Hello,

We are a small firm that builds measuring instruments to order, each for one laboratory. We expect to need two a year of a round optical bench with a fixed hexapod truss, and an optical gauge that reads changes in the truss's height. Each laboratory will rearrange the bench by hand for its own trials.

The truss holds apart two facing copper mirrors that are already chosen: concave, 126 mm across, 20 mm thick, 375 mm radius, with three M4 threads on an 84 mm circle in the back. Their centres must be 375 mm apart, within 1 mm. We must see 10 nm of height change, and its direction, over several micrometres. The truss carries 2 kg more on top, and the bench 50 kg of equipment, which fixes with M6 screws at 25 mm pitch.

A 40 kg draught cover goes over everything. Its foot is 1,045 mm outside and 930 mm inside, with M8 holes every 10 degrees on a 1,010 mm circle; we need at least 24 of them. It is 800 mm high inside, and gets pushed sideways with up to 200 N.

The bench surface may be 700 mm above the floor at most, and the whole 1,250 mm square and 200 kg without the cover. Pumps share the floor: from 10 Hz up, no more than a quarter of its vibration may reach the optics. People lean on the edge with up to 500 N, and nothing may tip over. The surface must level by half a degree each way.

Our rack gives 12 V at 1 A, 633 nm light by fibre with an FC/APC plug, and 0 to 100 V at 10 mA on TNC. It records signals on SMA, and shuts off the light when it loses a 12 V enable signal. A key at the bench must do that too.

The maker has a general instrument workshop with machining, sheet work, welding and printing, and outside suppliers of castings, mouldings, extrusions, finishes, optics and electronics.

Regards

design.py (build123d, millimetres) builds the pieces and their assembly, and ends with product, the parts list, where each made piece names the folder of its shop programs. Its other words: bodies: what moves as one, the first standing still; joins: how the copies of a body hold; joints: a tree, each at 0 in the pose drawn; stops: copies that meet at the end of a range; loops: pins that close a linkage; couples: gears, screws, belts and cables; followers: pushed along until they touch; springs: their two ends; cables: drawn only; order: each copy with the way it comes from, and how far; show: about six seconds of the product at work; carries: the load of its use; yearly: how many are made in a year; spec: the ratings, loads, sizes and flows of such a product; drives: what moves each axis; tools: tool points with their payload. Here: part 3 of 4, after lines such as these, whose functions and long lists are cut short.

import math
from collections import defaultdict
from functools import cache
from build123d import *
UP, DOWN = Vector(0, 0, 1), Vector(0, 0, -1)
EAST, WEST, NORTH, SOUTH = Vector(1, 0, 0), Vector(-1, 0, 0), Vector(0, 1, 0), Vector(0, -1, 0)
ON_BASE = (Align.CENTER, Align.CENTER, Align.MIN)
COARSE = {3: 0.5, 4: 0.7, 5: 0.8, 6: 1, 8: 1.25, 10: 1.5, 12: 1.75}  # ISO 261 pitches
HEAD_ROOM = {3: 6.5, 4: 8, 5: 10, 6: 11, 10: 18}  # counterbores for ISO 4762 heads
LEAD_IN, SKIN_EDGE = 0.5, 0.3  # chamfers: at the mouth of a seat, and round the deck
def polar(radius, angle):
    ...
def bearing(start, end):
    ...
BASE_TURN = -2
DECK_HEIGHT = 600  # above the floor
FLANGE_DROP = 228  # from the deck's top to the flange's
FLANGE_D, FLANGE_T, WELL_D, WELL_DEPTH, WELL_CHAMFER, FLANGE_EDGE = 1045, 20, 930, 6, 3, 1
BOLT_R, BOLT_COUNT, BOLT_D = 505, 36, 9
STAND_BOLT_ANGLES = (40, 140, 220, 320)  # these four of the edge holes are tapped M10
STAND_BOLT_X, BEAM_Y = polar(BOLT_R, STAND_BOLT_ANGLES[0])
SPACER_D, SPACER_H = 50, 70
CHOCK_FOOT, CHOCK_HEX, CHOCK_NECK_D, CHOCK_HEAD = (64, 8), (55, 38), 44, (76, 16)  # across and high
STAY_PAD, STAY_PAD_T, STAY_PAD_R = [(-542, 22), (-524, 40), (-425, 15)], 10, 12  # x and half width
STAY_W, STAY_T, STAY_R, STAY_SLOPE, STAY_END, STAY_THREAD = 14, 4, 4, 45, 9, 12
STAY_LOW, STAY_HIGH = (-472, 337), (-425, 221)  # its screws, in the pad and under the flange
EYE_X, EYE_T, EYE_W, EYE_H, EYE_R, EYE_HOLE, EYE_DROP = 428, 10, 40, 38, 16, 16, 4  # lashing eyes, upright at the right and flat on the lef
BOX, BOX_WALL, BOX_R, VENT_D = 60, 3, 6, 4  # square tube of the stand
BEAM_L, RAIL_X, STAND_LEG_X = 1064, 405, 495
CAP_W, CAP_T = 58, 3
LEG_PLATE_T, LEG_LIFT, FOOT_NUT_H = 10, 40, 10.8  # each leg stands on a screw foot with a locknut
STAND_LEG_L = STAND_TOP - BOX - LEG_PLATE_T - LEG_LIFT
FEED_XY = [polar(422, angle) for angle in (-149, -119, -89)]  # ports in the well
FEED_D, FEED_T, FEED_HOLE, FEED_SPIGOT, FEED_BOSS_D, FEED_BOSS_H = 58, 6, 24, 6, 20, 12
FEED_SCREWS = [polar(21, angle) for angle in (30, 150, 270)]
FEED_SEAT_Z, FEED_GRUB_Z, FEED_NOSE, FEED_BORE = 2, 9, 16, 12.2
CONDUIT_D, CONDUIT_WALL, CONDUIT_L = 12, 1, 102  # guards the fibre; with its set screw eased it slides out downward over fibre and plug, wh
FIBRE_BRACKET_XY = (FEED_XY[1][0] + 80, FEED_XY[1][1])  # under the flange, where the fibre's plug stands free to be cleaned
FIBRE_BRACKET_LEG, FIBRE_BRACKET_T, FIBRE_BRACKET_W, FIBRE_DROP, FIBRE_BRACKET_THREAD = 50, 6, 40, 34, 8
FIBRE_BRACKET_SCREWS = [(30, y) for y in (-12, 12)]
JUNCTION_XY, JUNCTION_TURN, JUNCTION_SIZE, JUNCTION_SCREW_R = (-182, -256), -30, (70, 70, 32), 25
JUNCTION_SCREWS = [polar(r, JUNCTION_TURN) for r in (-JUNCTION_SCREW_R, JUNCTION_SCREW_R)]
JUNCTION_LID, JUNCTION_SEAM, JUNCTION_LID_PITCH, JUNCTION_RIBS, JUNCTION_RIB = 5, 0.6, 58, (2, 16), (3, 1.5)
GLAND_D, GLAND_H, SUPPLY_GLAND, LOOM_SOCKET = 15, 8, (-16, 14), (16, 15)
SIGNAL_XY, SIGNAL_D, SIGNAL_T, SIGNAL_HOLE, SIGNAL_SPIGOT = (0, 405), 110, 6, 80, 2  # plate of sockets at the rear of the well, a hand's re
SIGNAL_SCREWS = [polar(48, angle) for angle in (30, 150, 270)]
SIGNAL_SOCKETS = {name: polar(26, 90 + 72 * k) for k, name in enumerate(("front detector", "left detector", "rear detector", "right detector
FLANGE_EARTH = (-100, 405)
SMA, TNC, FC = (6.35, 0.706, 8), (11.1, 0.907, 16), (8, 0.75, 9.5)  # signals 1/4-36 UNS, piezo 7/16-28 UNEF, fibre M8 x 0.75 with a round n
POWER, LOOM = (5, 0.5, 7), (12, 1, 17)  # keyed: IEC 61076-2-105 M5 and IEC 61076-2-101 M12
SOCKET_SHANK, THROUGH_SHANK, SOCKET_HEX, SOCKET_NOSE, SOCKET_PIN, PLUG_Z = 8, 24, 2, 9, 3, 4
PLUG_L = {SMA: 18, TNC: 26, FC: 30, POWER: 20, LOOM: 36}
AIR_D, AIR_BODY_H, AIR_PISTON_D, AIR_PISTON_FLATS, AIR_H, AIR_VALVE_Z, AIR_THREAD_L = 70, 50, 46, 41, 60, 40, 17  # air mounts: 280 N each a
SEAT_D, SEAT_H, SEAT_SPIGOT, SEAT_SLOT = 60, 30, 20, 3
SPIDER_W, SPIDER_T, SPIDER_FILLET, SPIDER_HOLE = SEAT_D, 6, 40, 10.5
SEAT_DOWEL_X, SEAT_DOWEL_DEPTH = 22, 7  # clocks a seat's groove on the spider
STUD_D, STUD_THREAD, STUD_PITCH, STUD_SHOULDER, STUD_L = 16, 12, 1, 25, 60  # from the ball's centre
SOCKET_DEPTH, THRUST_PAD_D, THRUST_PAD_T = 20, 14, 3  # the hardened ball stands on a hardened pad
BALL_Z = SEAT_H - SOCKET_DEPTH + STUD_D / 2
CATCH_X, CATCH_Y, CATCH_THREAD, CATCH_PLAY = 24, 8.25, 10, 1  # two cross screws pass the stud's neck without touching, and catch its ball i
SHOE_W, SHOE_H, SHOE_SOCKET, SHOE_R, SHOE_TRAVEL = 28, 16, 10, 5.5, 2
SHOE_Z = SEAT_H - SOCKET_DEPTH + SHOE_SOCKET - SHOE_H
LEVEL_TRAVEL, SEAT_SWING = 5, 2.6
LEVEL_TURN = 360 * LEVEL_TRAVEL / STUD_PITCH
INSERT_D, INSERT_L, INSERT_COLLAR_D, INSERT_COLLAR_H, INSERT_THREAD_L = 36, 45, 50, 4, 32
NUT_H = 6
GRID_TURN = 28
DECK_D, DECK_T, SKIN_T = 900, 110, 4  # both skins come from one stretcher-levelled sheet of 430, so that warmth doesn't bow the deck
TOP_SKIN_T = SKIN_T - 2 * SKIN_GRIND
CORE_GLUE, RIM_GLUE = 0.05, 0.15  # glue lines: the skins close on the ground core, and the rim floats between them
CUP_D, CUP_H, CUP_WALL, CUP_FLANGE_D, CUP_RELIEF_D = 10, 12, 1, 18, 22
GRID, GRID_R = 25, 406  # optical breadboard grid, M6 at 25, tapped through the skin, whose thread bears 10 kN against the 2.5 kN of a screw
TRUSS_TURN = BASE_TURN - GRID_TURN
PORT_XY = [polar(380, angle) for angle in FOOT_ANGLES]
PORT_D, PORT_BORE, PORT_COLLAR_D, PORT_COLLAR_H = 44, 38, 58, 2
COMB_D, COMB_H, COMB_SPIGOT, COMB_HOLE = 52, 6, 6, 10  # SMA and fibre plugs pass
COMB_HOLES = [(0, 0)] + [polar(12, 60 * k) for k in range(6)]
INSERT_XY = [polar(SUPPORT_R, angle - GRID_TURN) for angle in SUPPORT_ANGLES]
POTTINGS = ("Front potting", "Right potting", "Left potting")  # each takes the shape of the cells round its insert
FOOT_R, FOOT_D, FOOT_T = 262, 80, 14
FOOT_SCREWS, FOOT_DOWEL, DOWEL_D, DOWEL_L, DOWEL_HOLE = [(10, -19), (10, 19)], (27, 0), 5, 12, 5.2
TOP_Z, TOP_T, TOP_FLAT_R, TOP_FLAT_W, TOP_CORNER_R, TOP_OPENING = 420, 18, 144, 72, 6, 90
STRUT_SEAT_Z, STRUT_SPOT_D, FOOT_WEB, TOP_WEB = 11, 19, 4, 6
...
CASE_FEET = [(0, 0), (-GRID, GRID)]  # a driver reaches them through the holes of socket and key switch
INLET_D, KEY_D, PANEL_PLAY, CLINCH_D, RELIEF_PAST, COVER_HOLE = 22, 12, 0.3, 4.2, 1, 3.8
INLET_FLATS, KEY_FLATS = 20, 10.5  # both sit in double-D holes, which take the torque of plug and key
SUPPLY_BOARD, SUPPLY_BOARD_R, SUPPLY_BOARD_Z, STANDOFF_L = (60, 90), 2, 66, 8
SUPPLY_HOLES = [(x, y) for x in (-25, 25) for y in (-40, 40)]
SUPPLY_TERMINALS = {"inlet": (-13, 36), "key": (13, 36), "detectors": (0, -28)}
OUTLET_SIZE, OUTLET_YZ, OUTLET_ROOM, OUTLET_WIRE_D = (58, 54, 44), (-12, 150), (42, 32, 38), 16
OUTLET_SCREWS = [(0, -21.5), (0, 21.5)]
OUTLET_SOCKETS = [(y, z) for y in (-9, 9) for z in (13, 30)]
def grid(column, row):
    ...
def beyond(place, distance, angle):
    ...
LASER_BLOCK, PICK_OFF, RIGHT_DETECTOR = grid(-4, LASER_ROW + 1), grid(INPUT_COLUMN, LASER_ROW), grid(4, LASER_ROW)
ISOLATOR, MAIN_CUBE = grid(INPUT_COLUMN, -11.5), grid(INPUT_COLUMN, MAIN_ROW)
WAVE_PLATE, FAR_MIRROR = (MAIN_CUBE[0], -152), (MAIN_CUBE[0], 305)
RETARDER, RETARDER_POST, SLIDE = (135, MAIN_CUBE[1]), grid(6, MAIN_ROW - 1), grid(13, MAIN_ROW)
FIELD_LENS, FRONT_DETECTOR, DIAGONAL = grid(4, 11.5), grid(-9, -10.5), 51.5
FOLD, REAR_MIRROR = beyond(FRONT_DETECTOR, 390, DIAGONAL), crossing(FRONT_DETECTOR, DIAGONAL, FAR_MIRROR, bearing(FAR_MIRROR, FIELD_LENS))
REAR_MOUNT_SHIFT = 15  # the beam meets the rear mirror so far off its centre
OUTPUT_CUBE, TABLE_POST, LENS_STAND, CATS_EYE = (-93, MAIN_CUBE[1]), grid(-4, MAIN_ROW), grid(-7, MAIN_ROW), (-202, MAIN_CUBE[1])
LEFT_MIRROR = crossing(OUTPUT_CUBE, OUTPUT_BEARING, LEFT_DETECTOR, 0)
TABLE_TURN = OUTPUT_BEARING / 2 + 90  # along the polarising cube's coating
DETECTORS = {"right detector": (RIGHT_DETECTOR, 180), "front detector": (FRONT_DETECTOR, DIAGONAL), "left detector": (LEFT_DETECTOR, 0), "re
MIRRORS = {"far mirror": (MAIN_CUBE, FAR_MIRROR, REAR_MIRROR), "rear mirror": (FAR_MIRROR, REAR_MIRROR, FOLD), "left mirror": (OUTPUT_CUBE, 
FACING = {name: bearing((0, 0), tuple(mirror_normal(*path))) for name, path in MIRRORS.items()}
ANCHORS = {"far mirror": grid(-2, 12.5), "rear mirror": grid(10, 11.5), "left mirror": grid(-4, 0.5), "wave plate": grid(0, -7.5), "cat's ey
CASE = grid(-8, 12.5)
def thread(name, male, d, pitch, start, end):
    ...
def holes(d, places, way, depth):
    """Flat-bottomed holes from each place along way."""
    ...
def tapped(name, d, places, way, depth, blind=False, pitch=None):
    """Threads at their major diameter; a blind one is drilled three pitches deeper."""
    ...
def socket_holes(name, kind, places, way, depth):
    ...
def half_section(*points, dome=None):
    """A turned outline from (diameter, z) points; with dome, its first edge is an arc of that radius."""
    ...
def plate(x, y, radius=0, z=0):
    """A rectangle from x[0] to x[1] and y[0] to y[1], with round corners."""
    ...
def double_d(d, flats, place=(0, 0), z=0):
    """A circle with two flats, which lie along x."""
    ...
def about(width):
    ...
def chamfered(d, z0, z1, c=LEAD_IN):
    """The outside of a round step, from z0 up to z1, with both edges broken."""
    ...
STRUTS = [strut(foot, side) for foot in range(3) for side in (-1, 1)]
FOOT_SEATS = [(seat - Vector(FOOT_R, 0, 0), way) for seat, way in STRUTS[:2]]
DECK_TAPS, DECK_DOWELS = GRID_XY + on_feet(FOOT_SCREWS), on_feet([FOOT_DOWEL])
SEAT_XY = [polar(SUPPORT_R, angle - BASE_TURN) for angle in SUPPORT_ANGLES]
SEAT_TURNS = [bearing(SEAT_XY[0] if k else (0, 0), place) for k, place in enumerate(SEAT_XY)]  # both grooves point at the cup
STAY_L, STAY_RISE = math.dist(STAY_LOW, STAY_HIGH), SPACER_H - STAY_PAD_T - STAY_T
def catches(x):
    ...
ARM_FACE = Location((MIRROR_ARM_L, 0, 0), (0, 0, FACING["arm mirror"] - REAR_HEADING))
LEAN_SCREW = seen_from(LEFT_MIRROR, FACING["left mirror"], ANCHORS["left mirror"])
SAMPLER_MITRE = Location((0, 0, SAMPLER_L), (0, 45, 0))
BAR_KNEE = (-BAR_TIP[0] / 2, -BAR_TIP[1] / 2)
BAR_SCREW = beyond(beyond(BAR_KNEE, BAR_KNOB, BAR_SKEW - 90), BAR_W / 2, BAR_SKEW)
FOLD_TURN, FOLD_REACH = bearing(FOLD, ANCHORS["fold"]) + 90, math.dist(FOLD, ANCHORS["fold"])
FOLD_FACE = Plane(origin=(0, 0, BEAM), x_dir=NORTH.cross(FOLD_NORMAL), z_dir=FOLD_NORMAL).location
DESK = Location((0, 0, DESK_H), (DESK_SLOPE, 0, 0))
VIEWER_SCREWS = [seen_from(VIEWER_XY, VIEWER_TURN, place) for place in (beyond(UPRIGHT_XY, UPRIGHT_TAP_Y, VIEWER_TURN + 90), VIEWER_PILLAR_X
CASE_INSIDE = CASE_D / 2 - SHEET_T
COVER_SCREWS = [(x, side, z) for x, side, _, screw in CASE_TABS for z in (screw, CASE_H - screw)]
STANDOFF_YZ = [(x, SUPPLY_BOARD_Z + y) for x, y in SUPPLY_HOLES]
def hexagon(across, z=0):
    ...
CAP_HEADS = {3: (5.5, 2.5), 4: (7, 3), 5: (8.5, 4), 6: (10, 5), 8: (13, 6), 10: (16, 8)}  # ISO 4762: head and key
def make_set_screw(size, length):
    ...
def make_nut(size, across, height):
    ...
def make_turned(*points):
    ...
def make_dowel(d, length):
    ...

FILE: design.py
def make_soft_screw(name, length):
    # The nylon tip is one solid with the screw
    thread(name, True, 4, COARSE[4], (0, 0, 0), (0, 0, -length))
    return make_set_screw(4, length)


def make_shade_stud():
    thread("Shade stud", True, 6, COARSE[6], (0, 0, 0), (0, 0, SHADE_STUD_L))
    return make_dowel(6, SHADE_STUD_L)


def make_knurled_nut():
    rim, rim_h, collar, height = KNURLED_NUT
    thread("Knurled nut", False, 6, COARSE[6], (0, 0, 0), (0, 0, height))
    return make_turned((6, 0), (collar, 0), (collar, height - rim_h), *chamfered(rim, height - rim_h, height), (6, height))


def make_lead_clip():
    # The lead snaps in from the side; the slit is left out
    with BuildPart() as part:
        Box(*LEAD_CLIP, align=ON_BASE)
        holes(LEAD_CLIP_BORE, [(-LEAD_CLIP[0] / 2, 0, LEAD_CLIP[2] / 2)], EAST, LEAD_CLIP[0])
    return part.part


def make_cable_tie():
    """Round the loom, on the origin, and a lead on each side of it."""
    with BuildPart() as part:
        with BuildSketch():
            for grow, mode in ((TIE_T - TIE_BITE, Mode.ADD), (-TIE_BITE, Mode.SUBTRACT)):
                for x, d in ((0, LOOM_D), ((LOOM_D + LEAD_D) / 2, LEAD_D), (-(LOOM_D + SENSE_LEAD_D) / 2, SENSE_LEAD_D)):
                    with Locations((x, 0)):
                        Circle(d / 2 + grow, mode=mode)
            with Locations((0, LOOM_D / 2 + TIE_T / 2)):
                Rectangle(TIE_W, TIE_W, align=(Align.CENTER, Align.MIN))  # head
        extrude(amount=TIE_W / 2, both=True)
    return part.part


def make_lead_coupler():
    # Its plug and jack are one solid
    with BuildPart() as part:
        extrude(hexagon(SMA[2]), COUPLER_L / 4, both=True)
        Cylinder(3, COUPLER_L)
    return part.part


def make_ring_lug():
    with BuildPart() as part:
        with BuildSketch():
            Circle(6)
            Rectangle(LUG_L, 4, align=(Align.MIN, Align.CENTER))
            Circle(3.2, mode=Mode.SUBTRACT)
        extrude(amount=LUG_T)
        with Locations((LUG_L, 0, 0)):
            Box(8, 4, 4, align=(Align.MAX, Align.CENTER, Align.MIN))  # crimp
    return part.part


def make_drag_ring(cell):
    with BuildPart() as part:
        Torus((cell["drag"][1] + DRAG_CORD) / 2, DRAG_CORD / 2)
    return part.part


def make_socket(name, kind, shank=SOCKET_SHANK, nose=SOCKET_NOSE, pin=False, mated=True):
    """A socket whose hexagon bears on z = 0; its contacts are one solder pin, or a second mouth at the shank's end. mated: one of the bench's own plugs screws onto its nose."""
    d, pitch, across = kind
    with BuildPart() as part:
        revolve(half_section((0, -shank), (d, -shank), (d, nose), (0, nose)), Axis.Z)
        extrude(hexagon(across), SOCKET_HEX)
        if pin:
            with Locations((0, 0, -shank - SOCKET_PIN)):
                Cylinder(0.65, SOCKET_PIN, align=ON_BASE)
    thread(name, True, d, pitch, (0, 0, 0), (0, 0, -shank))
    if mated:
        thread(name, True, d, pitch, (0, 0, SOCKET_HEX), (0, 0, nose))
    return part.part

def make_fibre_feedthrough():
    name, back = "Fibre feedthrough", -FIBRE_BRACKET_T
    with BuildPart() as part:
        revolve(half_section((0, back - SOCKET_NOSE), (FC[0], back - SOCKET_NOSE), (FC[0], back), (LOOM[0], back), (LOOM[0], 0), (FC[0], 0), (FC[0], SOCKET_NOSE), (0, SOCKET_NOSE)), Axis.Z)
        extrude(hexagon(LOOM[2]), SOCKET_HEX)
    thread(name, True, *LOOM[:2], (0, 0, 0), (0, 0, back))
    thread(name, True, *FC[:2], (0, 0, SOCKET_HEX), (0, 0, SOCKET_NOSE))
    return part.part


def make_sma_plug():
    with BuildPart() as part:
        extrude(hexagon(SMA[2]), 8)
        Cylinder(2.6, PLUG_L[SMA], align=ON_BASE)
        socket_holes("SMA plug", SMA, [(0, 0, 0)], UP, SOCKET_NOSE - PLUG_Z)
    return part.part


def make_round_plug(name, kind, nut_d, boot_d):
    length = PLUG_L[kind]
    with BuildPart() as part:
        revolve(half_section((0, 0), *chamfered(nut_d, 0, SOCKET_NOSE, 0.3), (nut_d - 1, SOCKET_NOSE), (nut_d - 1, 0.6 * length), (boot_d, length), (0, length)), Axis.Z)
        socket_holes(name, kind, [(0, 0, 0)], UP, SOCKET_NOSE - PLUG_Z)
    return part.part


def make_inlet_socket():
    thread("Inlet socket", True, INLET_D, 1, (0, 0, 0), (0, 0, -12))
    thread("Inlet socket", True, INLET_D, 1, (0, 0, 9), (0, 0, 20))
    with BuildPart() as part:
        revolve(half_section((0, -16), (16, -16), (16, 0), *chamfered(34, 0, 9), (INLET_D, 9), (INLET_D, 20), (0, 20)), Axis.Z)
        extrude(double_d(INLET_D, INLET_FLATS), 12, DOWN)
    return part.part


def make_panel_nut():
    thread("Inlet nut", False, INLET_D, 1, (0, 0, 0), (0, 0, 4))
    return make_nut(INLET_D, 27, 4)


INLET_PLUG_Z, SHELL_RISE, SHELL_L, SHELL_LEAN = 11, 36, 40, 35


def make_inlet_plug():
    with BuildPart() as part:
        revolve(half_section((0, 0), *chamfered(29, 0, 14, 1), (24, 14), (24, 17), *chamfered(28, 17, 30, 1), (20, 30), (20, SHELL_RISE - 2), (0, SHELL_RISE - 2)), Axis.Z)
        with Locations(Location((0, 0, SHELL_RISE), (0, SHELL_LEAN, 0))):
            Sphere(11)
            Cylinder(8.5, SHELL_L, align=ON_BASE)
            with Locations((0, 0, SHELL_L - 10)):
                Box(14, 26, 8, align=ON_BASE)  # cable clamp
        tapped("Inlet plug", INLET_D, [(0, 0, 0)], UP, 20 - INLET_PLUG_Z, pitch=1)
    return part.part


def make_key_switch():
    thread("Key switch", True, KEY_D, 1, (0, 0, 0), (0, 0, -12))
    with BuildPart() as part:
        revolve(half_section((0, -26), (10, -26), (10, 0), (20, 0), (18, 2.5), (0, 2.5)), Axis.Z)
        extrude(double_d(KEY_D, KEY_FLATS), 12, DOWN)
        Box(6, 1.5, 8, mode=Mode.SUBTRACT)  # keyway
    return part.part


def make_junction_box():
    with BuildPart() as part:
        extrude(plate(about(JUNCTION_SIZE[0]), about(JUNCTION_SIZE[1]), 5), JUNCTION_SIZE[2])
        chamfer(part.edges().group_by(Axis.Z)[-1], 1.5)
        with BuildSketch(Plane.XY.offset(JUNCTION_SIZE[2] - JUNCTION_LID)):
            RectangleRounded(*JUNCTION_SIZE[:2], 5)
            offset(amount=-JUNCTION_SEAM, mode=Mode.SUBTRACT)
        extrude(amount=JUNCTION_SEAM, mode=Mode.SUBTRACT)  # the lid's seam
        lid_screws = [(x, y, JUNCTION_SIZE[2]) for x in about(JUNCTION_LID_PITCH) for y in about(JUNCTION_LID_PITCH)]
        holes(HEAD_ROOM[3], lid_screws, DOWN, 3)
        with Locations(*lid_screws):
            Cylinder(CAP_HEADS[3][0] / 2, 3, align=(Align.CENTER, Align.CENTER, Align.MAX))
        with Locations(*[(x, -JUNCTION_SIZE[1] / 2, 0) for x in JUNCTION_RIBS]):
            Box(JUNCTION_RIB[0], 2 * JUNCTION_RIB[1], JUNCTION_SIZE[2] - JUNCTION_LID, align=ON_BASE)
        with Locations(Plane(origin=(JUNCTION_SIZE[0] / 2, *SUPPLY_GLAND), z_dir=EAST)):
            Cylinder(GLAND_D / 2, GLAND_H, align=ON_BASE)
        tapped("Junction box", 4, [(x, 0, 0) for x in (-JUNCTION_SCREW_R, JUNCTION_SCREW_R)], UP, 9)
        socket_holes("Junction box", LOOM, [(-JUNCTION_SIZE[0] / 2, *LOOM_SOCKET)], EAST, SOCKET_SHANK + 2)
    return part.part


# Where each copy goes, on which body, and in which order

PLACES, BODIES = defaultdict(list), defaultdict(list, base=[])
JOINS, JOINTS, LOOPS, COUPLES, FOLLOWERS, SPRINGS, STOPS, ORDER = [], [], [], [], [], [], [], []
BENCHES = [ORDER]

BASE = Location((0, 0, DECK_HEIGHT - FLANGE_DROP - FLANGE_T), (0, 0, BASE_TURN))
WELL = BASE * Pos(0, 0, FLANGE_T - WELL_DEPTH)
DECK = Location((0, 0, DECK_HEIGHT), (0, 0, GRID_TURN))
TRUSS = DECK * Rot(0, 0, TRUSS_TURN)
FLIP = Rot(180, 0, 0)


def point(frame, *place):
    return (frame * Pos(*place)).position


def heading(frame, way=UP):
    return point(frame, way) - frame.position


def pointing(frame, place, way):
    return frame * Plane(origin=Vector(place), z_dir=way).location


def on_deck(place, angle=0):
    return DECK * Location((*place, 0), (0, 0, angle))


def in_beam(frame):
    """At the beam's height over frame, with z along its x and y up."""
    return frame * Plane(origin=(0, 0, BEAM), x_dir=NORTH, z_dir=EAST).location


def copy(name, place, body):
    PLACES[name].append(place)
    BODIES[body].append(f"{name}-{len(PLACES[name])}")
    return BODIES[body][-1]


def step(copies, way, travel, **more):
    BENCHES[-1].append({"put": copies, "from": list(way), "travel": travel, **more} if BENCHES[-1] else {"put": copies})


def fit(name, *places, body="deck", way=UP, travel=60, **joins):
    """Puts copies in one step, from the side way of their own frame; glue=, weld= and the like name what each is joined to."""
    copies = [copy(name, place, body) for place in places]
    step(copies, heading(places[0], way), travel)
    JOINS.extend([one, other, kind] for kind, others in joins.items() for other in ([others] if isinstance(others, str) else others) for one in copies)
    return copies[0] if len(copies) == 1 else copies


def begin(group):
    BENCHES[-1].append({"group": group, "steps": []})
    BENCHES.append(BENCHES[-1][-1]["steps"])


def finish(way=UP, travel=150):
    BENCHES.pop()
    step(["@" + BENCHES[-1][-1]["group"]], way, travel)


def joint(name, kind, on, moves, at, axis, **more):
    JOINTS.append({"name": name, "type": kind, "on": on, "moves": moves, "at": list(at), "axis": list(axis), **more})


def fit_stand():
    frame = BASE * Pos(0, 0, -SPACER_H - BOX / 2)
    lying_x, lying_y = Plane(origin=(0, 0, 0), x_dir=NORTH, z_dir=EAST).location, Rot(90, 0, 0)
    beams = [fit("Stand beam", frame * Pos(0, -BEAM_Y, 0) * lying_x, body="base")]
    rails = fit("Stand rail", *[frame * Pos(x, 0, 0) * lying_y for x in (-RAIL_X, RAIL_X)], body="base", way=DOWN, weld=beams[0])
    beams.append(fit("Stand beam", frame * Pos(0, BEAM_Y, 0) * lying_x, body="base", way=EAST, weld=rails))
    for beam, y in zip(beams, (-BEAM_Y, BEAM_Y)):
        caps = [fit("Stand cap", pointing(frame, (side * BEAM_L / 2, y, 0), EAST * side), body="base", weld=beam) for side in (-1, 1)]
        for side in (-1, 1):
            leg = fit("Stand leg", frame * Location((side * STAND_LEG_X, y, -(BOX + STAND_LEG_L) / 2), (0, 0, 180 * (y < 0))), body="base", way=DOWN, weld=beam)
            fit("Leg plate", frame * Pos(side * STAND_LEG_X, y, -BOX / 2 - STAND_LEG_L) * FLIP, body="base", weld=leg)
        fit("Stay pad", frame * Pos(0, y, BOX / 2) * (Pos() if y > 0 else Pos(0, 0, STAY_PAD_T) * FLIP), body="base", way=UP if y > 0 else DOWN, weld=beam)
        fit("Lashing eye", frame * Location((-BEAM_L / 2 - CAP_T, y, BOX / 2 - EYE_DROP - EYE_T), (0, 0, 90)), body="base", way=NORTH, weld=caps[0])
        fit("Lashing eye", frame * Pos(EYE_X, y, BOX / 2) * lying_x, body="base", way=NORTH, weld=beam)
    for k, leg_plate in enumerate(PLACES["Leg plate"], 1):
        floor = leg_plate * Pos(0, 0, LEG_PLATE_T + LEG_LIFT) * FLIP
        begin(f"foot {k}")
        fit("Levelling foot", floor, body="base")
        fit("Foot nut", floor * Pos(0, 0, LEG_LIFT - FOOT_NUT_H), body="base")
        finish(DOWN, 60)


FEED_FRAMES = [WELL * Location((*place, 0), (0, 0, 120)) for place in FEED_XY]
JUNCTION_FRAME = WELL * Location((*JUNCTION_XY, 0), (0, 0, JUNCTION_TURN))
LOOM_FRAME = pointing(JUNCTION_FRAME, (-JUNCTION_SIZE[0] / 2, *LOOM_SOCKET), WEST)
FIBRE_BRACKET = BASE * Pos(FIBRE_BRACKET_XY) * FLIP
FIBRE_FRAME = pointing(FIBRE_BRACKET, (0, 0, FIBRE_DROP), WEST)
SIGNAL_FRAMES = {name: WELL * Pos(SIGNAL_XY) * Pos(*place, SIGNAL_T) for name, place in SIGNAL_SOCKETS.items()}
SIGNAL_CLIPS = {name: WELL * Location((-90 + 16 * k, -60, 0), (0, 0, 80)) for k, name in enumerate(("left detector", "front detector", "rear detector", "right detector"))}
FLANGE_LUG = WELL * Location((*FLANGE_EARTH, 0), (0, 0, 225))
SEAT_FRAMES = [WELL * Location((*place, AIR_H + SPIDER_T), (0, 0, angle)) for place, angle in zip(SEAT_XY, SEAT_TURNS)]


def fit_plugs(name, sockets, body):
    fit(name, *[socket * Pos(0, 0, PLUG_Z) for socket in sockets], body=body, travel=20)


def fit_ports():
    """Sockets are fitted and the junction box is wired and shut on the bench; each lead from the deck ends in a plug."""
    for k, insert in ((0, "Blanking plug"), (2, "Feedthrough")):
        begin(f"port {k + 1}")
        fit("Port flange", FEED_FRAMES[k], body="base")
        fit(insert, FEED_FRAMES[k] * Pos(0, 0, -FEED_SPIGOT) * FLIP, body="base")
        finish()
    fit("Conduit flange", FEED_FRAMES[1], body="base")
    fit("Conduit", FEED_FRAMES[1] * Pos(0, 0, -FEED_SPIGOT), body="base", way=DOWN, travel=130)
    fit("Set screw M3x4", pointing(FEED_FRAMES[1], (0, CONDUIT_D / 2 + 4, FEED_GRUB_Z), NORTH), body="base", travel=30)
    begin("fibre bracket")
    fit("Fibre bracket", FIBRE_BRACKET, body="base")
    fit("Fibre feedthrough", FIBRE_FRAME, body="base", travel=30)
    finish(DOWN, 60)
    fit("Screw M4x12", *[FIBRE_BRACKET * Pos(*place, FIBRE_BRACKET_T) for place in FIBRE_BRACKET_SCREWS], body="base")
    begin("signal plate")
    fit("Signal plate", WELL * Pos(SIGNAL_XY), body="base")
    fit("SMA feedthrough", *[SIGNAL_FRAMES[name] for name in DETECTORS], body="base")
    fit("TNC feedthrough", SIGNAL_FRAMES["piezo"], body="base")
    finish()
    fit("Screw M4x16", *[frame * Pos(*place, FEED_T) for frame in FEED_FRAMES for place in FEED_SCREWS], *[WELL * Pos(SIGNAL_XY) * Pos(*place, SIGNAL_T) for place in SIGNAL_SCREWS], body="base")
    begin("junction box")
    fit("Junction box", JUNCTION_FRAME, body="base")
    fit("Loom socket", LOOM_FRAME, body="base")
    finish()
    fit("Screw M4x20", *[BASE * Pos(JUNCTION_XY) * Pos(place) * FLIP for place in JUNCTION_SCREWS], body="base")
    fit("Earth lug", FLANGE_LUG, body="base")
    fit("Screw M6x12", FLANGE_LUG * Pos(0, 0, LUG_T), body="base")
    fit("Lead clip", *SIGNAL_CLIPS.values(), body="base", glue="Base flange-1")


def fit_flange():
    bolts, slide = [polar(BOLT_R, angle) for angle in STAND_BOLT_ANGLES], SEAT_FRAMES[2]
    fit("Flange spacer", *[BASE * Pos(x, y, -SPACER_H) for x, y in bolts if x > 0], body="base")
    for chock in [BASE * Pos(x, y, -SPACER_H) for x, y in bolts if x < 0]:
        step([copy("Chock body", chock, "base"), copy("Chock head", chock * Pos(0, 0, SPACER_H - CHOCK_HEAD[1]), "base")], UP, 60)
    begin("flange")
    fit("Base flange", BASE, body="base")
    stays = [BASE * Location((STAY_LOW[0], side * STAY_LOW[1], STAY_PAD_T - SPACER_H), (0, 0, side * bearing(STAY_LOW, STAY_HIGH))) for side in (-1, 1)]
    fit("Flange stay", *stays, body="base", way=DOWN)
    fit("Screw M6x12", *[stay * Pos(STAY_L, 0, STAY_RISE) * FLIP for stay in stays], body="base", travel=30)
    fit_ports()
    begin("supports")
    fit("Seat spider", WELL * Pos(0, 0, AIR_H), body="base")
    for name, frame in zip(("Cup seat", "Groove seat", "Shoe seat"), SEAT_FRAMES):
        begin(name.lower())
        block = fit(name, frame, body="base")
        fit("Dowel", frame * Pos(SEAT_DOWEL_X, 0, SEAT_DOWEL_DEPTH - DOWEL_L), body="base", way=DOWN, glue=block)
        if frame is not slide:
            fit("Thrust pad", frame * Pos(0, 0, SEAT_H - SOCKET_DEPTH - THRUST_PAD_T), body="base", glue=block)
        finish()
        fit("Air mount", frame * Pos(0, 0, -SPIDER_T - AIR_H), body="base", way=DOWN)  # screwed onto the seat's spigot, which clamps the spider
    finish()
    fit("Screw M10x25", *[BASE * Pos(place) * FLIP for place in SEAT_XY], body="base")
    finish()
    fit("Screw M10x90", *[BASE * Pos(x, y, -SPACER_H - BOX_WALL) * FLIP for x, y in bolts], body="base", travel=140)
    fit("Screw M6x12", *[stay * Pos(0, 0, STAY_T) for stay in stays], body="base", travel=30)
    shoe = fit("Seat shoe", slide * Pos(0, 0, SHOE_Z), body="shoe")
    fit("Thrust pad", slide * Pos(0, 0, SEAT_H - SOCKET_DEPTH - THRUST_PAD_T), body="shoe", glue=shoe)
    joint("shoe", "slide", "base", "shoe", point(slide, 0, 0, SHOE_Z + SHOE_H / 2), heading(slide, NORTH), range=about(SHOE_TRAVEL))


def fit_deck():
    """The cups are bonded first, on pegs through their holes. The deck is then bonded in one pressing, face down on a lapped plate with pockets for the sleeves' collars, which leaves it flat to 0.1; the inserts are potted in after the cure."""
    begin("deck")
    top = fit("Top skin", DECK * Pos(0, 0, -TOP_SKIN_T))
    fit("Sealing cup", *[DECK * Pos(*place, -TOP_SKIN_T - CUP_H) for place in DECK_TAPS + DECK_DOWELS], way=DOWN, travel=20, glue=top)
    sleeves = fit("Port sleeve", *[DECK * Pos(place) for place in PORT_XY], travel=120, glue=top)
    core = fit("Honeycomb core", DECK * Pos(0, 0, SKIN_T + CORE_GLUE - DECK_T), way=DOWN, travel=120, glue=top)
    rim = fit("Rim", DECK * Pos(0, 0, SKIN_T + RIM_GLUE - DECK_T), way=DOWN, travel=120, glue=top)
    bottom = fit("Bottom skin", DECK * Pos(0, 0, -DECK_T), way=DOWN, glue=[core, rim])
    inserts = []
    for name, place in zip(POTTINGS, INSERT_XY):
        frame = DECK * Pos(*place, -DECK_T)
        potting = copy(name, frame, "deck")
        BENCHES[-1].append({"put": [potting], "in_place": "poured"})
        JOINS.append([potting, core, "glue"])
        inserts.append(fit("Support insert", frame, way=DOWN, glue=[bottom, potting]))
    fit("Cable comb", DECK * Pos(*PORT_XY[2], PORT_COLLAR_H), glue=sleeves[2])
    balls = [WELL * Pos(*place, AIR_H + SPIDER_T + BALL_Z) for place in SEAT_XY]
    joint("seat", "ball", "base", "stud 1", balls[0].position, UP, range={"tilt": about(SEAT_SWING), "lean": about(SEAT_SWING)})
    for k, (ball, place, insert) in enumerate(zip(balls, INSERT_XY, inserts), 1):
        stud, nut_frame = f"stud {k}", DECK * Pos(*place, -DECK_T - INSERT_COLLAR_H - NUT_H)
        begin(stud)
        fit("Levelling stud", ball, body=stud)
        nut = fit("Locknut", nut_frame, body=f"locknut {k}")
        finish(DOWN, 60)
        on, moves, axis = (stud, "deck", UP) if k == 1 else ("deck", stud, DOWN)
        joint(f"level {k}", "screw", on, moves, point(ball, 0, 0, STUD_L), axis, pitch=STUD_PITCH, range=[-LEVEL_TURN, LEVEL_TURN], after={f"locknut {n}": LEVEL_TURN for n in (1, 2, 3)}, holds_by=[nut, insert])
        joint(f"locknut {k}", "screw", stud, f"locknut {k}", point(nut_frame, 0, 0, NUT_H / 2), DOWN, pitch=STUD_PITCH, range=[0, LEVEL_TURN])
        if k > 1:
            LOOPS.append({"between": ["base" if k == 2 else "shoe", stud], "type": "slot", "at": list(ball.position), "axis": list(UP), "along": list((ball.position - balls[0].position).normalized())})
    finish()
    for frame in SEAT_FRAMES:
        fit("Screw M5x50", *[pointing(frame, place, EAST) for place in catches(CATCH_X)], body="base")


def fit_lug(name, place):
    fit(name, place)
    fit("Screw M6x10", place * Pos(0, 0, LUG_T))


CELL_LUG = DECK * Location((*CELL_SCREWS[1], CELL_FOOT_T), (0, 0, 245))


def fit_lower_mirror():
    begin("lower mirror")
    fit("Mirror cell", DECK)
    fit("Copper mirror", DECK * Pos(0, 0, CELL_H - CELL_RECESS))
    fit("Screw M4x16", *[DECK * Pos(*place, CELL_H - CELL_RECESS - CELL_WEB) * FLIP for place in COPPER_SCREWS])
    finish()
    fit("Thermistor", CELL_LUG)
    fit("Screw M6x16", DECK * Pos(*CELL_SCREWS[0], CELL_FOOT_T), CELL_LUG * Pos(0, 0, LUG_T))


def fit_truss():
    feet = [TRUSS * Rot(0, 0, 120 * k) * Pos(FOOT_R, 0, 0) for k in range(3)]
    begin("truss")
    fit("Top plate", TRUSS * Pos(0, 0, TOP_Z - TOP_T))
    for k, (place, way) in enumerate(STRUTS, 1):
        axis = pointing(TRUSS, place, way)
        begin(f"strut {k}")
        strut_tube = fit("Truss tube", axis * Pos(0, 0, PLUG_COLLAR))
        for end in (axis, axis * Pos(0, 0, STRUT_L) * FLIP):
            fit("Tube plug", end, way=DOWN, glue=strut_tube)
        finish(heading(axis, DOWN), 30)
        fit("Screw M5x16", axis * Pos(0, 0, STRUT_L + TOP_WEB))
    for foot in feet:
        block = fit("Truss foot", foot, way=-(FOOT_SEATS[0][1] + FOOT_SEATS[1][1]).normalized(), travel=30)
        for place, way in FOOT_SEATS:
            fit("Screw M5x16", pointing(foot, place - way * FOOT_WEB, -way))
        fit("Dowel", foot * Pos(*FOOT_DOWEL, -TOP_SKIN_T), way=DOWN, glue=block)
    finish(travel=250)
    fit("Screw M6x16", *[foot * Pos(*place, FOOT_T - 6) for foot in feet for place in FOOT_SCREWS], travel=30)
    blocks = [TRUSS * Location((0, 0, TOP_Z), (0, 0, 120 * k)) for k in range(3)]
    fit("Mirror block", *blocks)
    fit("Copper mirror", TRUSS * Pos(0, 0, TOP_Z + BLOCK_LEDGE + COPPER_T) * FLIP, way=DOWN)
    for k, block in enumerate(blocks, 1):
        begin(f"clip {k}")
        clip = fit("Mirror clip", block * Pos(0, 0, BLOCK_H))
        fit("Clip pad", block * Pos(CLIP_PAD_R, 0, BLOCK_H), way=DOWN, glue=clip)
        finish(travel=30)
    fit("Screw M4x40", *[block * Pos(r, 0, BLOCK_H + CLIP_T) for block in blocks for r in BLOCK_SCREW_R])


def fit_holder(name, foot, thumb_angle=0, captive=False):
    """A holder on a stud in the grid; its post slides and swivels once the thumbscrew is eased. A captive one can't be lifted right out."""
    holder = Location(foot.position, (0, 0, GRID_TURN + thumb_angle))
    fit("Set screw M6x16", holder * Pos(0, 0, HOLDER_FLOOR - 1))
    fit("Post holder", holder)
    thumb = pointing(holder, (POST_D / 2, 0, THUMB_Z), EAST)
    screw = fit("Thumbscrew", thumb, body=f"{name} lock", travel=12)
    joint(f"{name} lock", "screw", "deck", f"{name} lock", point(thumb, 0, 0, 3), heading(thumb), pitch=COARSE[6], range=[0, 360 * THUMB_TURNS], comes_out=True)
    joint(name, "turn-slide", "deck", name, point(foot, 0, 0, THUMB_Z), UP, range={"slide": [-POST_SINK * captive, POST_TRAVEL], "turn": SWINGS.get(name, about(360))}, comes_out=not captive,
          after={f"{name} lock": 180}, holds_by=[screw, f"Post-{len(PLACES['Post']) + 1}"])


def fit_post(name, foot):
    fit("Set screw M4x12", foot * Pos(0, 0, POST_TOP - POST_STUD) * FLIP, body=name)
    fit("Post", foot * Pos(0, 0, POST_TOP), body=name, way=DOWN)
    finish(travel=60)


def head_socket(name, kind):
    return in_beam(on_deck(*DETECTORS[name])) * Pos(LID_SOCKETS[kind], 0, HEAD_BACK - LID_T) * FLIP


def fit_ringed_optic(optic, mouth, body):
    fit(optic, mouth * Pos(0, 0, -RING_SEAT), body=body)
    fit("Retaining ring", mouth * Pos(0, 0, LENS_T - RING_SEAT), body=body)


def fit_detector(name, lid, thumb_angle, barrel=False, stud=False, arm=False):
    foot = on_deck(*DETECTORS[name])
    head = in_beam(foot)
    back, front = head * Pos(0, 0, HEAD_BACK) * FLIP, head * Pos(0, 0, HEAD_FRONT)
    fit_holder(name, foot, thumb_angle, captive=arm)  # the rear head stands under the outlet block
    begin(name)
    fit("Detector housing", head, body=name)
    board = head * Pos(0, 0, HEAD_LEDGE_Z) * FLIP
    fit("Detector board", board, body=name)
    fit("Screw M3x6", *[board * Pos(*place, BOARD_T) for place in PD_BOARD_HOLES], body=name)
    begin(f"{name} lid")  # its sockets are wired once they are in, and plugged to the board before it is shut
    fit(lid, back, body=name)
    fit("Power socket", head_socket(name, POWER), body=name, travel=20)
    fit("SMA socket", head_socket(name, SMA), body=name, travel=20)
    finish(heading(back), 30)
    fit("Screw M3x12", *[back * Pos(*place, LID_T - 2) for place in LID_SCREWS], body=name)
    fit_plugs("Power plug", [head_socket(name, POWER)], name)
    fit_plugs("SMA plug", [head_socket(name, SMA)], name)
    if barrel:
        fit("Lens barrel", front, body=name)
        fit_ringed_optic("Barrel lens", front * Pos(0, 0, BARREL_L), name)
    else:
        nose = fit("Detector nose", front, body=name)
        fit("Small lens", front * Pos(0, 0, NOSE_L - LENS_T - 1), body=name, glue=nose)
    if stud:
        top = pointing(head, (HEAD_STUD_XZ[0], HEAD_W / 2, HEAD_STUD_XZ[1]), NORTH)
        fit("Shade stud", top * Pos(0, 0, 1 - HEAD_STUD_THREAD), body=name)
        fit("Knurled nut", top, body=name, travel=70)
    if arm:
        axis = foot * Pos(0, 0, BEAM)
        begin("mirror arm")
        bracket = fit("Mirror arm", axis, body=name)
        fit("Arm mirror", pointing(axis * ARM_FACE, (-FLAT_T, 0, 0), EAST), body=name, glue=bracket, travel=10)
        finish()
        fit("Screw M6x12", axis * Pos(*HEAD_STUD_XZ[::-1], HEAD_W / 2 + MIRROR_ARM_T), body=name)
    fit_post(name, foot)


def fit_cube(cube, frame, nest_turn, pillar_z, screw, screw_length, body, names=("Arm pillar", "Clamp arm")):
    """A cube in its nest under a clamp arm, whose pillars stand along the x of frame; a nylon-tipped screw presses it down."""
    arm = frame * Pos(0, 0, pillar_z + ARM_PILLAR_H)
    fit(cube, frame * Location((0, 0, BEAM - CUBE / 2), (0, 0, -nest_turn)), body=body)
    fit(names[0], *[frame * Pos(x, 0, pillar_z) for x in ARM_PILLARS], body=body)
    fit(names[1], arm, body=body)
    fit("Screw M3x35", *[arm * Pos(x, 0, ARM_T) for x in ARM_PILLARS], body=body)
    fit(screw, frame * Pos(0, 0, BEAM + CUBE / 2 + screw_length), body=body)


def fit_post_optics():
    name, foot, table = "prism table", on_deck(TABLE_POST), on_deck(OUTPUT_CUBE, TABLE_TURN)
    fit_holder(name, foot, 90)
    begin(name)
    fit("Prism table", table * Pos(0, 0, POST_TOP), body=name)
    fit_cube("Polarising cube", table, TABLE_NEST_TURN, POST_TOP + TABLE_T, "Short soft screw", SOFT_SCREW_L[0], name, ("Black arm pillar", "Black clamp arm"))
    fit_post(name, foot)
    name, foot = "field lens", on_deck(FIELD_LENS, bearing(FIELD_LENS, FAR_MIRROR))
    fit_holder(name, foot, 90)
    begin(name)
    fit("Lens clamp", in_beam(foot), body=name)
    fit("Field lens", in_beam(foot) * Pos(0, 0, -OPTIC_CELL_L / 2), body=name)
    fit("Short soft screw", foot * Pos(0, 0, BEAM + SMALL_OPTIC / 2 + SOFT_SCREW_L[0]), body=name)
    fit_post(name, foot)
    name, foot, frame = "retarder", on_deck(RETARDER_POST), on_deck(RETARDER)
    fit_holder(name, foot)
    begin(name)
    fit("Retarder riser", foot * Pos(0, 0, POST_TOP), body=name)
    bar = fit("Retarder bar", frame, body=name)
    fit("Eighth-wave plate", pointing(frame, (BAR_KNEE[0] + RETARDER_RECESS, 0, BEAM), WEST), body=name, travel=20, glue=bar)  # slow axis upright
    fit("Red thumbscrew", frame * Pos(*BAR_SCREW, BAR_Z[1]), body=name)
    fit_post(name, foot)
    name, foot = "isolator", on_deck(ISOLATOR, 90)
    fit_holder(name, foot, 150)
    begin(name)
    fit("Isolator saddle", in_beam(foot), body=name)
    isolator = fit("Isolator", in_beam(foot), body=name, way=NORTH)
    fit("Isolator cap", in_beam(foot), body=name, way=NORTH, clamp=isolator)
    fit("Screw M4x16", *[foot * Pos(0, y, BEAM + SADDLE_GAP / 2 + SADDLE_CAP_T) for y in about(2 * SADDLE_SCREW_X)], body=name)
    fit_post(name, foot)


def fit_pedestal(name, place, hole):
    """Goes under the mount that is on the bench, and with it onto the deck, its slot over hole."""
    frame = on_deck(place, bearing(place, hole))
    fit(name, frame, way=DOWN)
    fit("Screw M5x20", frame * Pos(0, 0, PEDESTAL_H - PEDESTAL_WEB) * FLIP)
    finish()
    fit("Screw M6x25", on_deck(hole) * Pos(0, 0, PEDESTAL_SEAT))


def fit_adjuster(name, tip, on, travel, knob):
    turn = round(360 * travel / ADJUSTER_PITCH)
    begin(name)
    screw = fit("Adjuster", tip, body=name)
    fit(knob, tip * Pos(0, 0, ADJUSTER_THREAD_Z[0]) * FLIP, body=name, glue=screw)
    finish(heading(tip, DOWN), 40)
    joint(name, "screw", on, name, point(tip, 0, 0, -9), heading(tip), pitch=ADJUSTER_PITCH, range=[-turn, turn])  # no stop keeps it from being unscrewed; only its working range is listed
    return screw

def fit_mirror_mount(name, frame, mount, fixed_name, tilting_name, on="deck"):
    """The tilting plate lies on a ball in a cone and on two fine screws, one on a grooved pad and one on a flat one; two springs press it there, with half their force or more on the ball. Cones and pads are greased."""
    frame *= Pos(0, 0, BACK_T / 2)
    plate_frame, pivot = frame * Pos(0, 0, MOUNT_GAP), point(frame, *mount["pivot"], PIVOT_Z)
    tips = [frame * Pos(*place, TIP_Z) for place in mount["drives"]]
    axes = [f"{name} {axis}" for axis in (("pitch", "yaw") if mount is SMALL_MOUNT else ("tip", "tilt"))]
    begin(name)
    fixed = fit(fixed_name, frame, body=on)
    fit("Adjuster bush", *[frame * Pos(*place, -BACK_T) for place in mount["drives"]], body=on, way=DOWN, glue=fixed)
    screws = [fit_adjuster(f"{axis} screw", tip, on, (tip.position - pivot).length * math.radians(TILT - 0.1), mount["knob"]) for axis, tip in zip(axes, tips)]
    fit("Pivot ball", frame * Pos(*mount["pivot"], PIVOT_Z), body=f"{name} ball")
    begin(f"{name} plate")
    tilting = fit(tilting_name, plate_frame, body=name)
    vee = fit("Vee pad", plate_frame * Location((*mount["drives"][0], 0), (0, 0, bearing(mount["pivot"], mount["drives"][0]))), body=name, way=DOWN, glue=tilting)
    pad = fit("Hard pad", tips[1] * Pos(0, 0, TIP_D / 2), body=name, way=DOWN, glue=tilting)
    finish(heading(frame), 30)
    spring_seats = [frame * Pos(*place, -PRELOAD_FLOOR) * FLIP for place in mount["springs"]]
    for spring, spring_seat in zip(fit("Preload spring", *spring_seats, body=on), spring_seats):
        SPRINGS.append({"copy": spring, "from": [on, list(spring_seat.position)], "to": [name, list(point(spring_seat, 0, 0, PRELOAD["fitted_length"]))]})
    fit("Screw M4x25", *[spring_seat * Pos(0, 0, PRELOAD["fitted_length"]) for spring_seat in spring_seats], body=name, glue=tilting)  # thread-locked at the preload
    for k, (parent, child, pressed) in enumerate(((on, f"{name} ball", vee), (f"{name} ball", name, pad))):
        axis = (tips[1 - k].position - pivot).normalized()
        lifts = axis.cross(tips[k].position - pivot).dot(heading(frame)) > 0
        joint(axes[k], "hinge", parent, child, pivot, axis if lifts else -axis, range=[-TILT, TILT])
        FOLLOWERS.append({"joint": axes[k], "between": [pressed, screws[k]], "toward": -1})
    return fixed, tilting, plate_frame * Pos(0, 0, FRONT_T - MIRROR_RECESS)


RECESS_AHEAD = BACK_T / 2 + MOUNT_GAP + FRONT_T - MIRROR_RECESS


MOUNT_LUGS = {}


def fit_mirror(name, size, mount, lug_way, shift=0):
    place = beyond(beyond(MIRRORS[name][1], -RECESS_AHEAD - MIRROR_T, FACING[name]), shift, FACING[name] - 90)
    frame = in_beam(on_deck(place, FACING[name]))
    _, tilting, recess = fit_mirror_mount(name, frame, mount, f"{size} fixed plate", f"{size} tilting plate")
    fit(f"{size} mirror", recess, body=name, glue=tilting)
    MOUNT_LUGS[name] = frame * Plane(origin=(*mount["lug"], -BACK_T / 2), x_dir=lug_way, z_dir=DOWN).location
    fit_lug("Thermistor", MOUNT_LUGS[name])
    fit_pedestal("Black pedestal", place, ANCHORS[name])


def fit_left_mirror():
    frame = on_deck(LEFT_MIRROR, FACING["left mirror"])
    begin("left mirror")
    bracket = fit("Leaning bracket", frame)
    fit("Left mirror", pointing(frame, (-FLAT_T, 0, BEAM), EAST), glue=bracket, travel=20)
    finish()
    fit("Screw M6x16", frame * Pos(*LEAN_SCREW, LEAN_FOOT_T), travel=100)


SLIDE_FRAME = on_deck(SLIDE)
REFERENCE_FRAME = in_beam(on_deck(SLIDE, 180))
PIEZO_FRAME = REFERENCE_FRAME * Pos(0, 0, RECESS_AHEAD)
PIEZO_CLIP = REFERENCE_FRAME * Plane(origin=(GREY_MOUNT["side"] / 2, 20, 0), x_dir=DOWN, z_dir=EAST).location


def fit_slide():
    knob, lock = pointing(SLIDE_FRAME, (SLIDE_L / 2, 0, SLIDE_AXIS_Z), EAST), pointing(SLIDE_FRAME, (LOCK_X, -SLIDE_W / 2, LOCK_Z), SOUTH)
    base, carriage, screw = copy("Slide base", SLIDE_FRAME, "deck"), copy("Carriage", SLIDE_FRAME, "carriage"), copy("Slide screw", knob, "path screw")
    step([base, carriage, screw], UP, 60)
    fit("Screw M6x12", *[SLIDE_FRAME * Pos(*place, SLIDE_FLOOR) for place in SLIDE_FEET])
    fit("Slide lock", lock, body="path lock", travel=12)
    joint("path lock", "screw", "deck", "path lock", point(lock, 0, 0, 3), heading(lock), pitch=COARSE[4], range=[0, 360 * LOCK_TURNS], comes_out=True)
    joint("path screw", "hinge", "deck", "path screw", point(knob, 0, 0, -SLIDE_WALL), heading(knob), range=about(360 * SLIDE_TRAVEL / SLIDE_PITCH), after={"path lock": 180})
    joint("path", "slide", "deck", "carriage", point(SLIDE_FRAME, 0, 0, SLIDE_AXIS_Z), heading(knob), range=about(SLIDE_TRAVEL), after={"path lock": 180})
    COUPLES.append({"follows": "path", "drive": "path screw", "ratio": -SLIDE_PITCH / 360, "between": [carriage, screw], "unit": True})
    STOPS.extend({"joint": "path", "at": end, "between": [carriage, base]} for end in about(SLIDE_TRAVEL))


def fit_reference_mirror():
    name, table = "reference mirror", SLIDE_FRAME * Pos(0, 0, SLIDE_H)
    fixed, tilting, _ = fit_mirror_mount(name, REFERENCE_FRAME, GREY_MOUNT, "Grey fixed plate", "Grey tilting plate", "carriage")
    fit("Lead clip", PIEZO_CLIP, body="carriage", glue=fixed)
    case, output = copy("Piezo case", PIEZO_FRAME, name), copy("Piezo output", PIEZO_FRAME * Pos(0, 0, PIEZO_L), "scanner")
    step([case, output], heading(PIEZO_FRAME), 30)
    JOINS.append([case, tilting, "glue"])
    fit("Small mirror", PIEZO_FRAME * Pos(0, 0, PIEZO_L + PIEZO_OUT), body="scanner", glue=output)
    joint("scan", "slide", name, "scanner", point(PIEZO_FRAME, 0, 0, PIEZO_L), heading(PIEZO_FRAME), range=[0, PIEZO_TRAVEL])
    fit("Slide plate", table, body="carriage", way=DOWN)
    fit("Screw M5x12", table * Pos(0, 0, MOUNT_HEAD) * FLIP, body="carriage")
    finish()
    fit("Screw M4x12", *[table * Pos(*place, SLIDE_PLATE_T - CARRIAGE_HEAD) for place in CARRIAGE_SCREWS], body="carriage", travel=120)


def fit_turning_cell(name, frame, cell, body_name, cell_name, ring_name, optic):
    """Begins a mount on the bench: the cell with its drag ring and its optic goes into the body."""
    begin(name)
    body = fit(body_name, frame)
    begin(f"{name} cell")
    fit(cell_name, frame, body=name)
    ring = fit(ring_name, frame * Pos(0, 0, cell["drag"][0]), body=name, way=DOWN)
    fit_ringed_optic(optic, frame * Pos(0, 0, cell["face"] + cell["rim"][1]), name)
    finish(heading(frame), 30)
    joint(name, "hinge", "deck", name, point(frame, 0, 0, cell["drag"][0]), heading(frame), holds_by=[ring, body])
    return body


def fit_keeper(frame, cell, length, way, body):
    """Thread-locked, with its tip just clear of the groove's root."""
    z, root = cell["keeper"]
    fit(f"Set screw M4x{length}", pointing(frame, way * (root / 2 + LEAD_IN + length) + UP * z, way), glue=body)


def fit_rotators():
    name, frame = "cat's eye", in_beam(on_deck(CATS_EYE, 180))
    body = fit_turning_cell(name, frame, DIAL_CELL, "Rotator body", "Rotator cell", "Drag ring", "Quarter-wave mirror")
    fit_keeper(frame, DIAL_CELL, 20, NORTH, body)
    fit_pedestal("Pedestal", CATS_EYE, ANCHORS[name])
    name, frame = "wave plate", in_beam(on_deck(WAVE_PLATE, 270))
    body = fit_turning_cell(name, frame, PLAIN_CELL, "Plate block", "Plate cell", "Small drag ring", "Half-wave plate")
    fit_keeper(frame, PLAIN_CELL, 12, EAST, body)
    sampler = frame * Location((0, 0, SAMPLER_SEAT - PLATE_BLOCK_T / 2), (0, 0, SAMPLER_RISE)) * FLIP
    begin("sampler")
    mitred = fit("Sampler tube", sampler)
    fit("Sampler plate", sampler * SAMPLER_MITRE, glue=mitred, travel=20)
    finish(heading(sampler), 30)
    fit("Set screw M4x20", pointing(frame, (0, SAMPLER_D / 2 + 20, SAMPLER_GRUB_Z), NORTH))
    fit_pedestal("Black pedestal", WAVE_PLATE, ANCHORS[name])
    begin("lens stand")
    frame = in_beam(on_deck(LENS_STAND))
    stand = fit("Lens stand", frame)
    fit("Mid lens", frame * Pos(0, 0, LENS_STAND_T / 2 - LENS_T - 1), glue=stand)
    fit_pedestal("Pedestal", LENS_STAND, ANCHORS["lens stand"])


COLLIMATOR_FRAME = pointing(on_deck(LASER_BLOCK), (LASER_BLOCK_X[0], -GRID, BEAM), EAST)
FIBRE_CLIP = on_deck(grid(-5.5, -11.5), 60)
EARTH_LUG = on_deck(ANCHORS["earth"], bearing(ANCHORS["earth"], PORT_XY[1]) - 70)
THERMISTOR = on_deck(ANCHORS["thermistor"], 205)
FOLD_FRAME = on_deck(FOLD, FOLD_TURN)
FOLD_LUG = FOLD_FRAME * Plane(origin=(-FOLD_W / 2, *FOLD_LUG_YZ), x_dir=DOWN, z_dir=WEST).location
EDGE_CLIP = on_deck((-340, 258), 215)


def fit_blocks():
    frame = on_deck(LASER_BLOCK)
    fit("Laser block", frame)
    fit("Screw M6x60", *[frame * Pos(*place, TALL_SEAT) for place in LASER_FEET], travel=120)
    fit("Collimator", COLLIMATOR_FRAME, way=DOWN)
    fit("Set screw M4x20", frame * Pos(COLLIMATOR_GRUB_X, -GRID, BEAM + COLLIMATOR_D / 2 + 20))
    fit_plugs("Fibre plug", [COLLIMATOR_FRAME * FLIP], "deck")
    fit("Lead clip", FIBRE_CLIP, glue="Top skin-1")
    fit("Lead clip", EDGE_CLIP, glue="Top skin-1")
    fit_lug("Earth lug", EARTH_LUG)
    fit_lug("Thermistor", THERMISTOR)
    frame = on_deck(PICK_OFF)
    fit("Pickoff block", frame)
    fit("Screw M6x40", *[frame * Pos(*foot, SHORT_SEAT) for foot in SPLIT_FEET], travel=100)
    fit_cube("Splitter cube", frame * Rot(0, 0, ARM_TURN), ARM_TURN, SPLIT_H, "Long soft screw", SOFT_SCREW_L[1], "deck")
    begin("fold")
    bracket = fit("Fold bracket", FOLD_FRAME)
    fit("Fold plate", FOLD_FRAME * FOLD_FACE * Pos(0, 0, -FLAT_T), glue=bracket, travel=20)
    fit_lug("Thermistor", FOLD_LUG)
    finish()
    fit("Screw M6x60", FOLD_FRAME * Pos(0, -FOLD_REACH, TALL_SEAT), travel=120)


def fit_main_cube():
    """The bridge's nylon-tipped screw presses it into its nest."""
    square, frame, bar_z = on_deck(MAIN_CUBE), on_deck(MAIN_CUBE, MAIN_TURN), MAIN_H + BRIDGE_PILLAR_H
    fit("Splitter block", frame)
    fit("Screw M6x40", *[square * Pos(*foot, SHORT_SEAT) for foot in MAIN_FEET], travel=100)
    fit("Splitter cube", square * Pos(0, 0, BEAM - CUBE / 2))
    fit("Bridge pillar", *[frame * Pos(x, 0, MAIN_H) for x in BRIDGE_PILLARS])
    fit("Bridge bar", frame * Pos(0, 0, bar_z))
    fit("Screw M5x50", *[frame * Pos(x, 0, bar_z + BRIDGE_T) for x in BRIDGE_PILLARS])
    fit("Short soft screw", frame * Pos(0, 0, BEAM + CUBE / 2 + SOFT_SCREW_L[0]))


def fit_viewer():
    upright, frame = on_deck(UPRIGHT_XY, VIEWER_TURN), on_deck(VIEWER_XY, VIEWER_TURN) * Pos(0, 0, VIEWER_Z)
    fit("Viewer upright", upright)
    fit("Screw M6x60", upright * Pos(0, 0, TALL_SEAT), travel=140)
    fit("Set screw M6x16", DECK * Pos(*VIEWER_PILLAR_XY, 9))
    fit("Viewer pillar", DECK * Pos(VIEWER_PILLAR_XY))
    begin("viewer")
    block = fit("Viewer block", frame)
    fit("Viewer screen", frame * DESK * Pos(0, 0, -SCREEN_RECESS), glue=block)
    finish()
    fit("Screw M6x25", frame * Pos(*VIEWER_SCREWS[0], VIEWER_SEAT))
    fit("Screw M6x16", frame * Pos(*VIEWER_SCREWS[1], LIP_H - 6))


CASE_FRAME = on_deck(CASE)
OUTLET_FRAME = CASE_FRAME * Plane(origin=(CASE_W / 2, *OUTLET_YZ), x_dir=NORTH, z_dir=EAST).location
OUTLETS = [pointing(OUTLET_FRAME, (-OUTLET_SIZE[0] / 2, y, z), WEST) for y, z in OUTLET_SOCKETS]
SUPPLY_FRAME = CASE_FRAME * Plane(origin=(CASE_W / 2 - STANDOFF_L, 0, SUPPLY_BOARD_Z), x_dir=SOUTH, z_dir=WEST).location
INLET_FRAME, KEY_FRAME = (CASE_FRAME * Pos(*place, CASE_H) for place in CASE_FEET)
SHELL_FRAME = INLET_FRAME * Pos(0, 0, INLET_PLUG_Z)


def fit_case():
    begin("supply box")
    chassis = fit("Case chassis", CASE_FRAME)
    for x, side, z in COVER_SCREWS:
        fit("Clinch nut", pointing(CASE_FRAME, (x, side * (CASE_INSIDE - SHEET_T), z), NORTH * -side), travel=10, press=chassis)
    fit("Standoff", *[pointing(CASE_FRAME, (CASE_W / 2, y, z), WEST) for y, z in STANDOFF_YZ], way=DOWN, press=chassis)
    fit("Supply board", SUPPLY_FRAME, travel=30)
    fit("Screw M3x6", *[SUPPLY_FRAME * Pos(*place, BOARD_T) for place in SUPPLY_HOLES], travel=20)
    begin("outlets")  # the sockets are wired once they are in, and their plug goes through the chassis to the board
    fit("Outlet block", OUTLET_FRAME)
    fit("Power socket", *OUTLETS, travel=20)
    finish(heading(OUTLET_FRAME), 60)
    fit("Screw M4x10", *[OUTLET_FRAME * Pos(*place, -SHEET_T) * FLIP for place in OUTLET_SCREWS], travel=20)
    fit_plugs("Power plug", OUTLETS, "deck")
    finish(travel=200)
    fit("Screw M6x10", *[CASE_FRAME * Pos(*place, SHEET_T) for place in CASE_FEET], travel=200)
    fit("Inlet socket", INLET_FRAME)
    fit("Inlet nut", INLET_FRAME * Pos(0, 0, -SHEET_T - 4), way=DOWN, travel=30)
    fit("Key switch", KEY_FRAME)
    fit("Locknut", KEY_FRAME * Pos(0, 0, -SHEET_T - NUT_H), way=DOWN, travel=30)
    fit("Inlet plug", SHELL_FRAME)
    fit("Case back", CASE_FRAME * Location((0, CASE_D / 2, 0), (90, 0, 0)), way=DOWN, travel=20)
    fit("Case cover", CASE_FRAME, way=WEST, travel=120)
    for x, side, z in COVER_SCREWS:
        fit("Screw M3x6", pointing(CASE_FRAME, (x, side * CASE_D / 2, z), NORTH * side), travel=15)


def fit_base_plugs():
    fit_plugs("SMA plug", [SIGNAL_FRAMES[name] for name in DETECTORS], "base")
    fit_plugs("TNC plug", [SIGNAL_FRAMES["piezo"]], "base")
    fit_plugs("Loom plug", [LOOM_FRAME], "base")
    fit_plugs("Fibre plug", [FIBRE_FRAME], "base")


fit_stand()
fit_flange()
fit_deck()
fit_lower_mirror()
fit_blocks()
fit_main_cube()
fit_rotators()
fit_left_mirror()
fit_mirror("rear mirror", "Large", LARGE_MOUNT, WEST, REAR_MOUNT_SHIFT)
fit_slide()
fit_reference_mirror()
fit_viewer()
fit_post_optics()
fit_detector("left detector", "Detector lid", -40, stud=True)
fit_detector("right detector", "Black detector lid", 0)
fit_detector("front detector", "Detector lid", 80, barrel=True)
fit_truss()
fit_detector("rear detector", "Detector lid", -20, arm=True)
fit_case()
fit_mirror("far mirror", "Small", SMALL_MOUNT, EAST)
fit_base_plugs()


# Leads. A bare (u, v, z) lies in the deck's frame

CABLES = []
BLUE_LEAD, BLACK_LEAD, PALE_LEAD, GREEN_LEAD = "#9fd3ea plastic", "black rubber", "#d8dee2 plastic", "#6a9a30 plastic"
LYING = LEAD_D / 2 + 0.5
UNDER_DECK = -DECK_T - 45


def end(body, frame, *place, way=UP):
    """Where a lead leaves a plug or passes a hole, and the way it points there."""
    return body, point(frame, *place), heading(frame, way).normalized()


def smooth_way(before, place, after):
    """Level where the lead lies on the deck."""
    way = (place - before).normalized() + (after - place).normalized()
    return Vector(way.X, way.Y, 0 if math.isclose(place.Z, DECK_HEIGHT + LYING) else way.Z).normalized()


def lead(d, look, *route):
    """Ends point away from their plugs; between them the lead runs smoothly through each point."""
    route = [stop if isinstance(stop[0], str) else ("deck", point(DECK, *stop), None) for stop in route]
    route[-1] = (*route[-1][:2], -route[-1][2])
    through = [[body, list(place), list(way or smooth_way(route[k - 1][1], place, route[k + 1][1]))] for k, (body, place, way) in enumerate(route)]
    CABLES.append({"d": d, "finish": look, "through": through})


def plugged(body, socket, kind):
    return end(body, socket, 0, 0, PLUG_Z + PLUG_L[kind])


def plug(name, kind):
    return plugged(name, head_socket(name, kind), kind)


def outlet(k):
    return plugged("deck", OUTLETS[k], POWER)


def over_well(*places):
    return [("base", point(WELL, *place), None) for place in places]


def down_port(port, hole):
    return [end("deck", DECK * Pos(PORT_XY[port]), *COMB_HOLES[hole], z, way=DOWN) for z in (PORT_COLLAR_H + COMB_H + 2, 4 - DECK_T)]


def up_port(port, hole):
    return [(body, place, -way) for body, place, way in down_port(port, hole)[::-1]]


def through_clip(body, frame):
    return [end(body, frame, x, 0, LEAD_CLIP[2] / 2, way=EAST) for x in about(LEAD_CLIP[0])]


def through_ties(x):
    return [end("deck", tie, x, 0, z) for tie in TIES for z in about(TIE_W)]


def to_signal_plate(name):
    """From the front port in a slack loop to a clip in the well, along its floor, and over an arch to the plug."""
    clip, socket = SIGNAL_CLIPS[name], SIGNAL_FRAMES[name]
    return [("base", point(clip, -170, 45, 62), None), *through_clip("base", clip), end("base", socket, 0, -150, LYING - SIGNAL_T, way=NORTH), end("base", socket, 0, -32, 56, way=NORTH), plugged("base", socket, SMA)]


def crimp(lug, y=0):
    return end("deck", lug, LUG_L, y, 2, way=EAST)


def shell(y):
    return end("deck", SHELL_FRAME * Location((0, 0, SHELL_RISE), (0, SHELL_LEAN, 0)), 0, y, SHELL_L)


def supply_terminal(name, dx=0):
    x, y = SUPPLY_TERMINALS[name]
    return end("deck", SUPPLY_FRAME, x + dx, y, BOARD_T)


TIES = [DECK * Plane(origin=place, x_dir=Vector(way).cross(UP), z_dir=way).location for place, way in (((-121, 320, 261), (5, 0.3, -4.5)), ((-76, 327, 200), (3, 0.8, -6)), ((-52, 337, 130), (1, 1.5, -6)))]
COUPLER = pointing(DECK, (205, -402, 74), (5, 1, 0))
ORDER.append({"put": [copy("Cable tie", tie, "deck") for tie in TIES], "in_place": "tied"})
fit("Lead coupler", COUPLER)
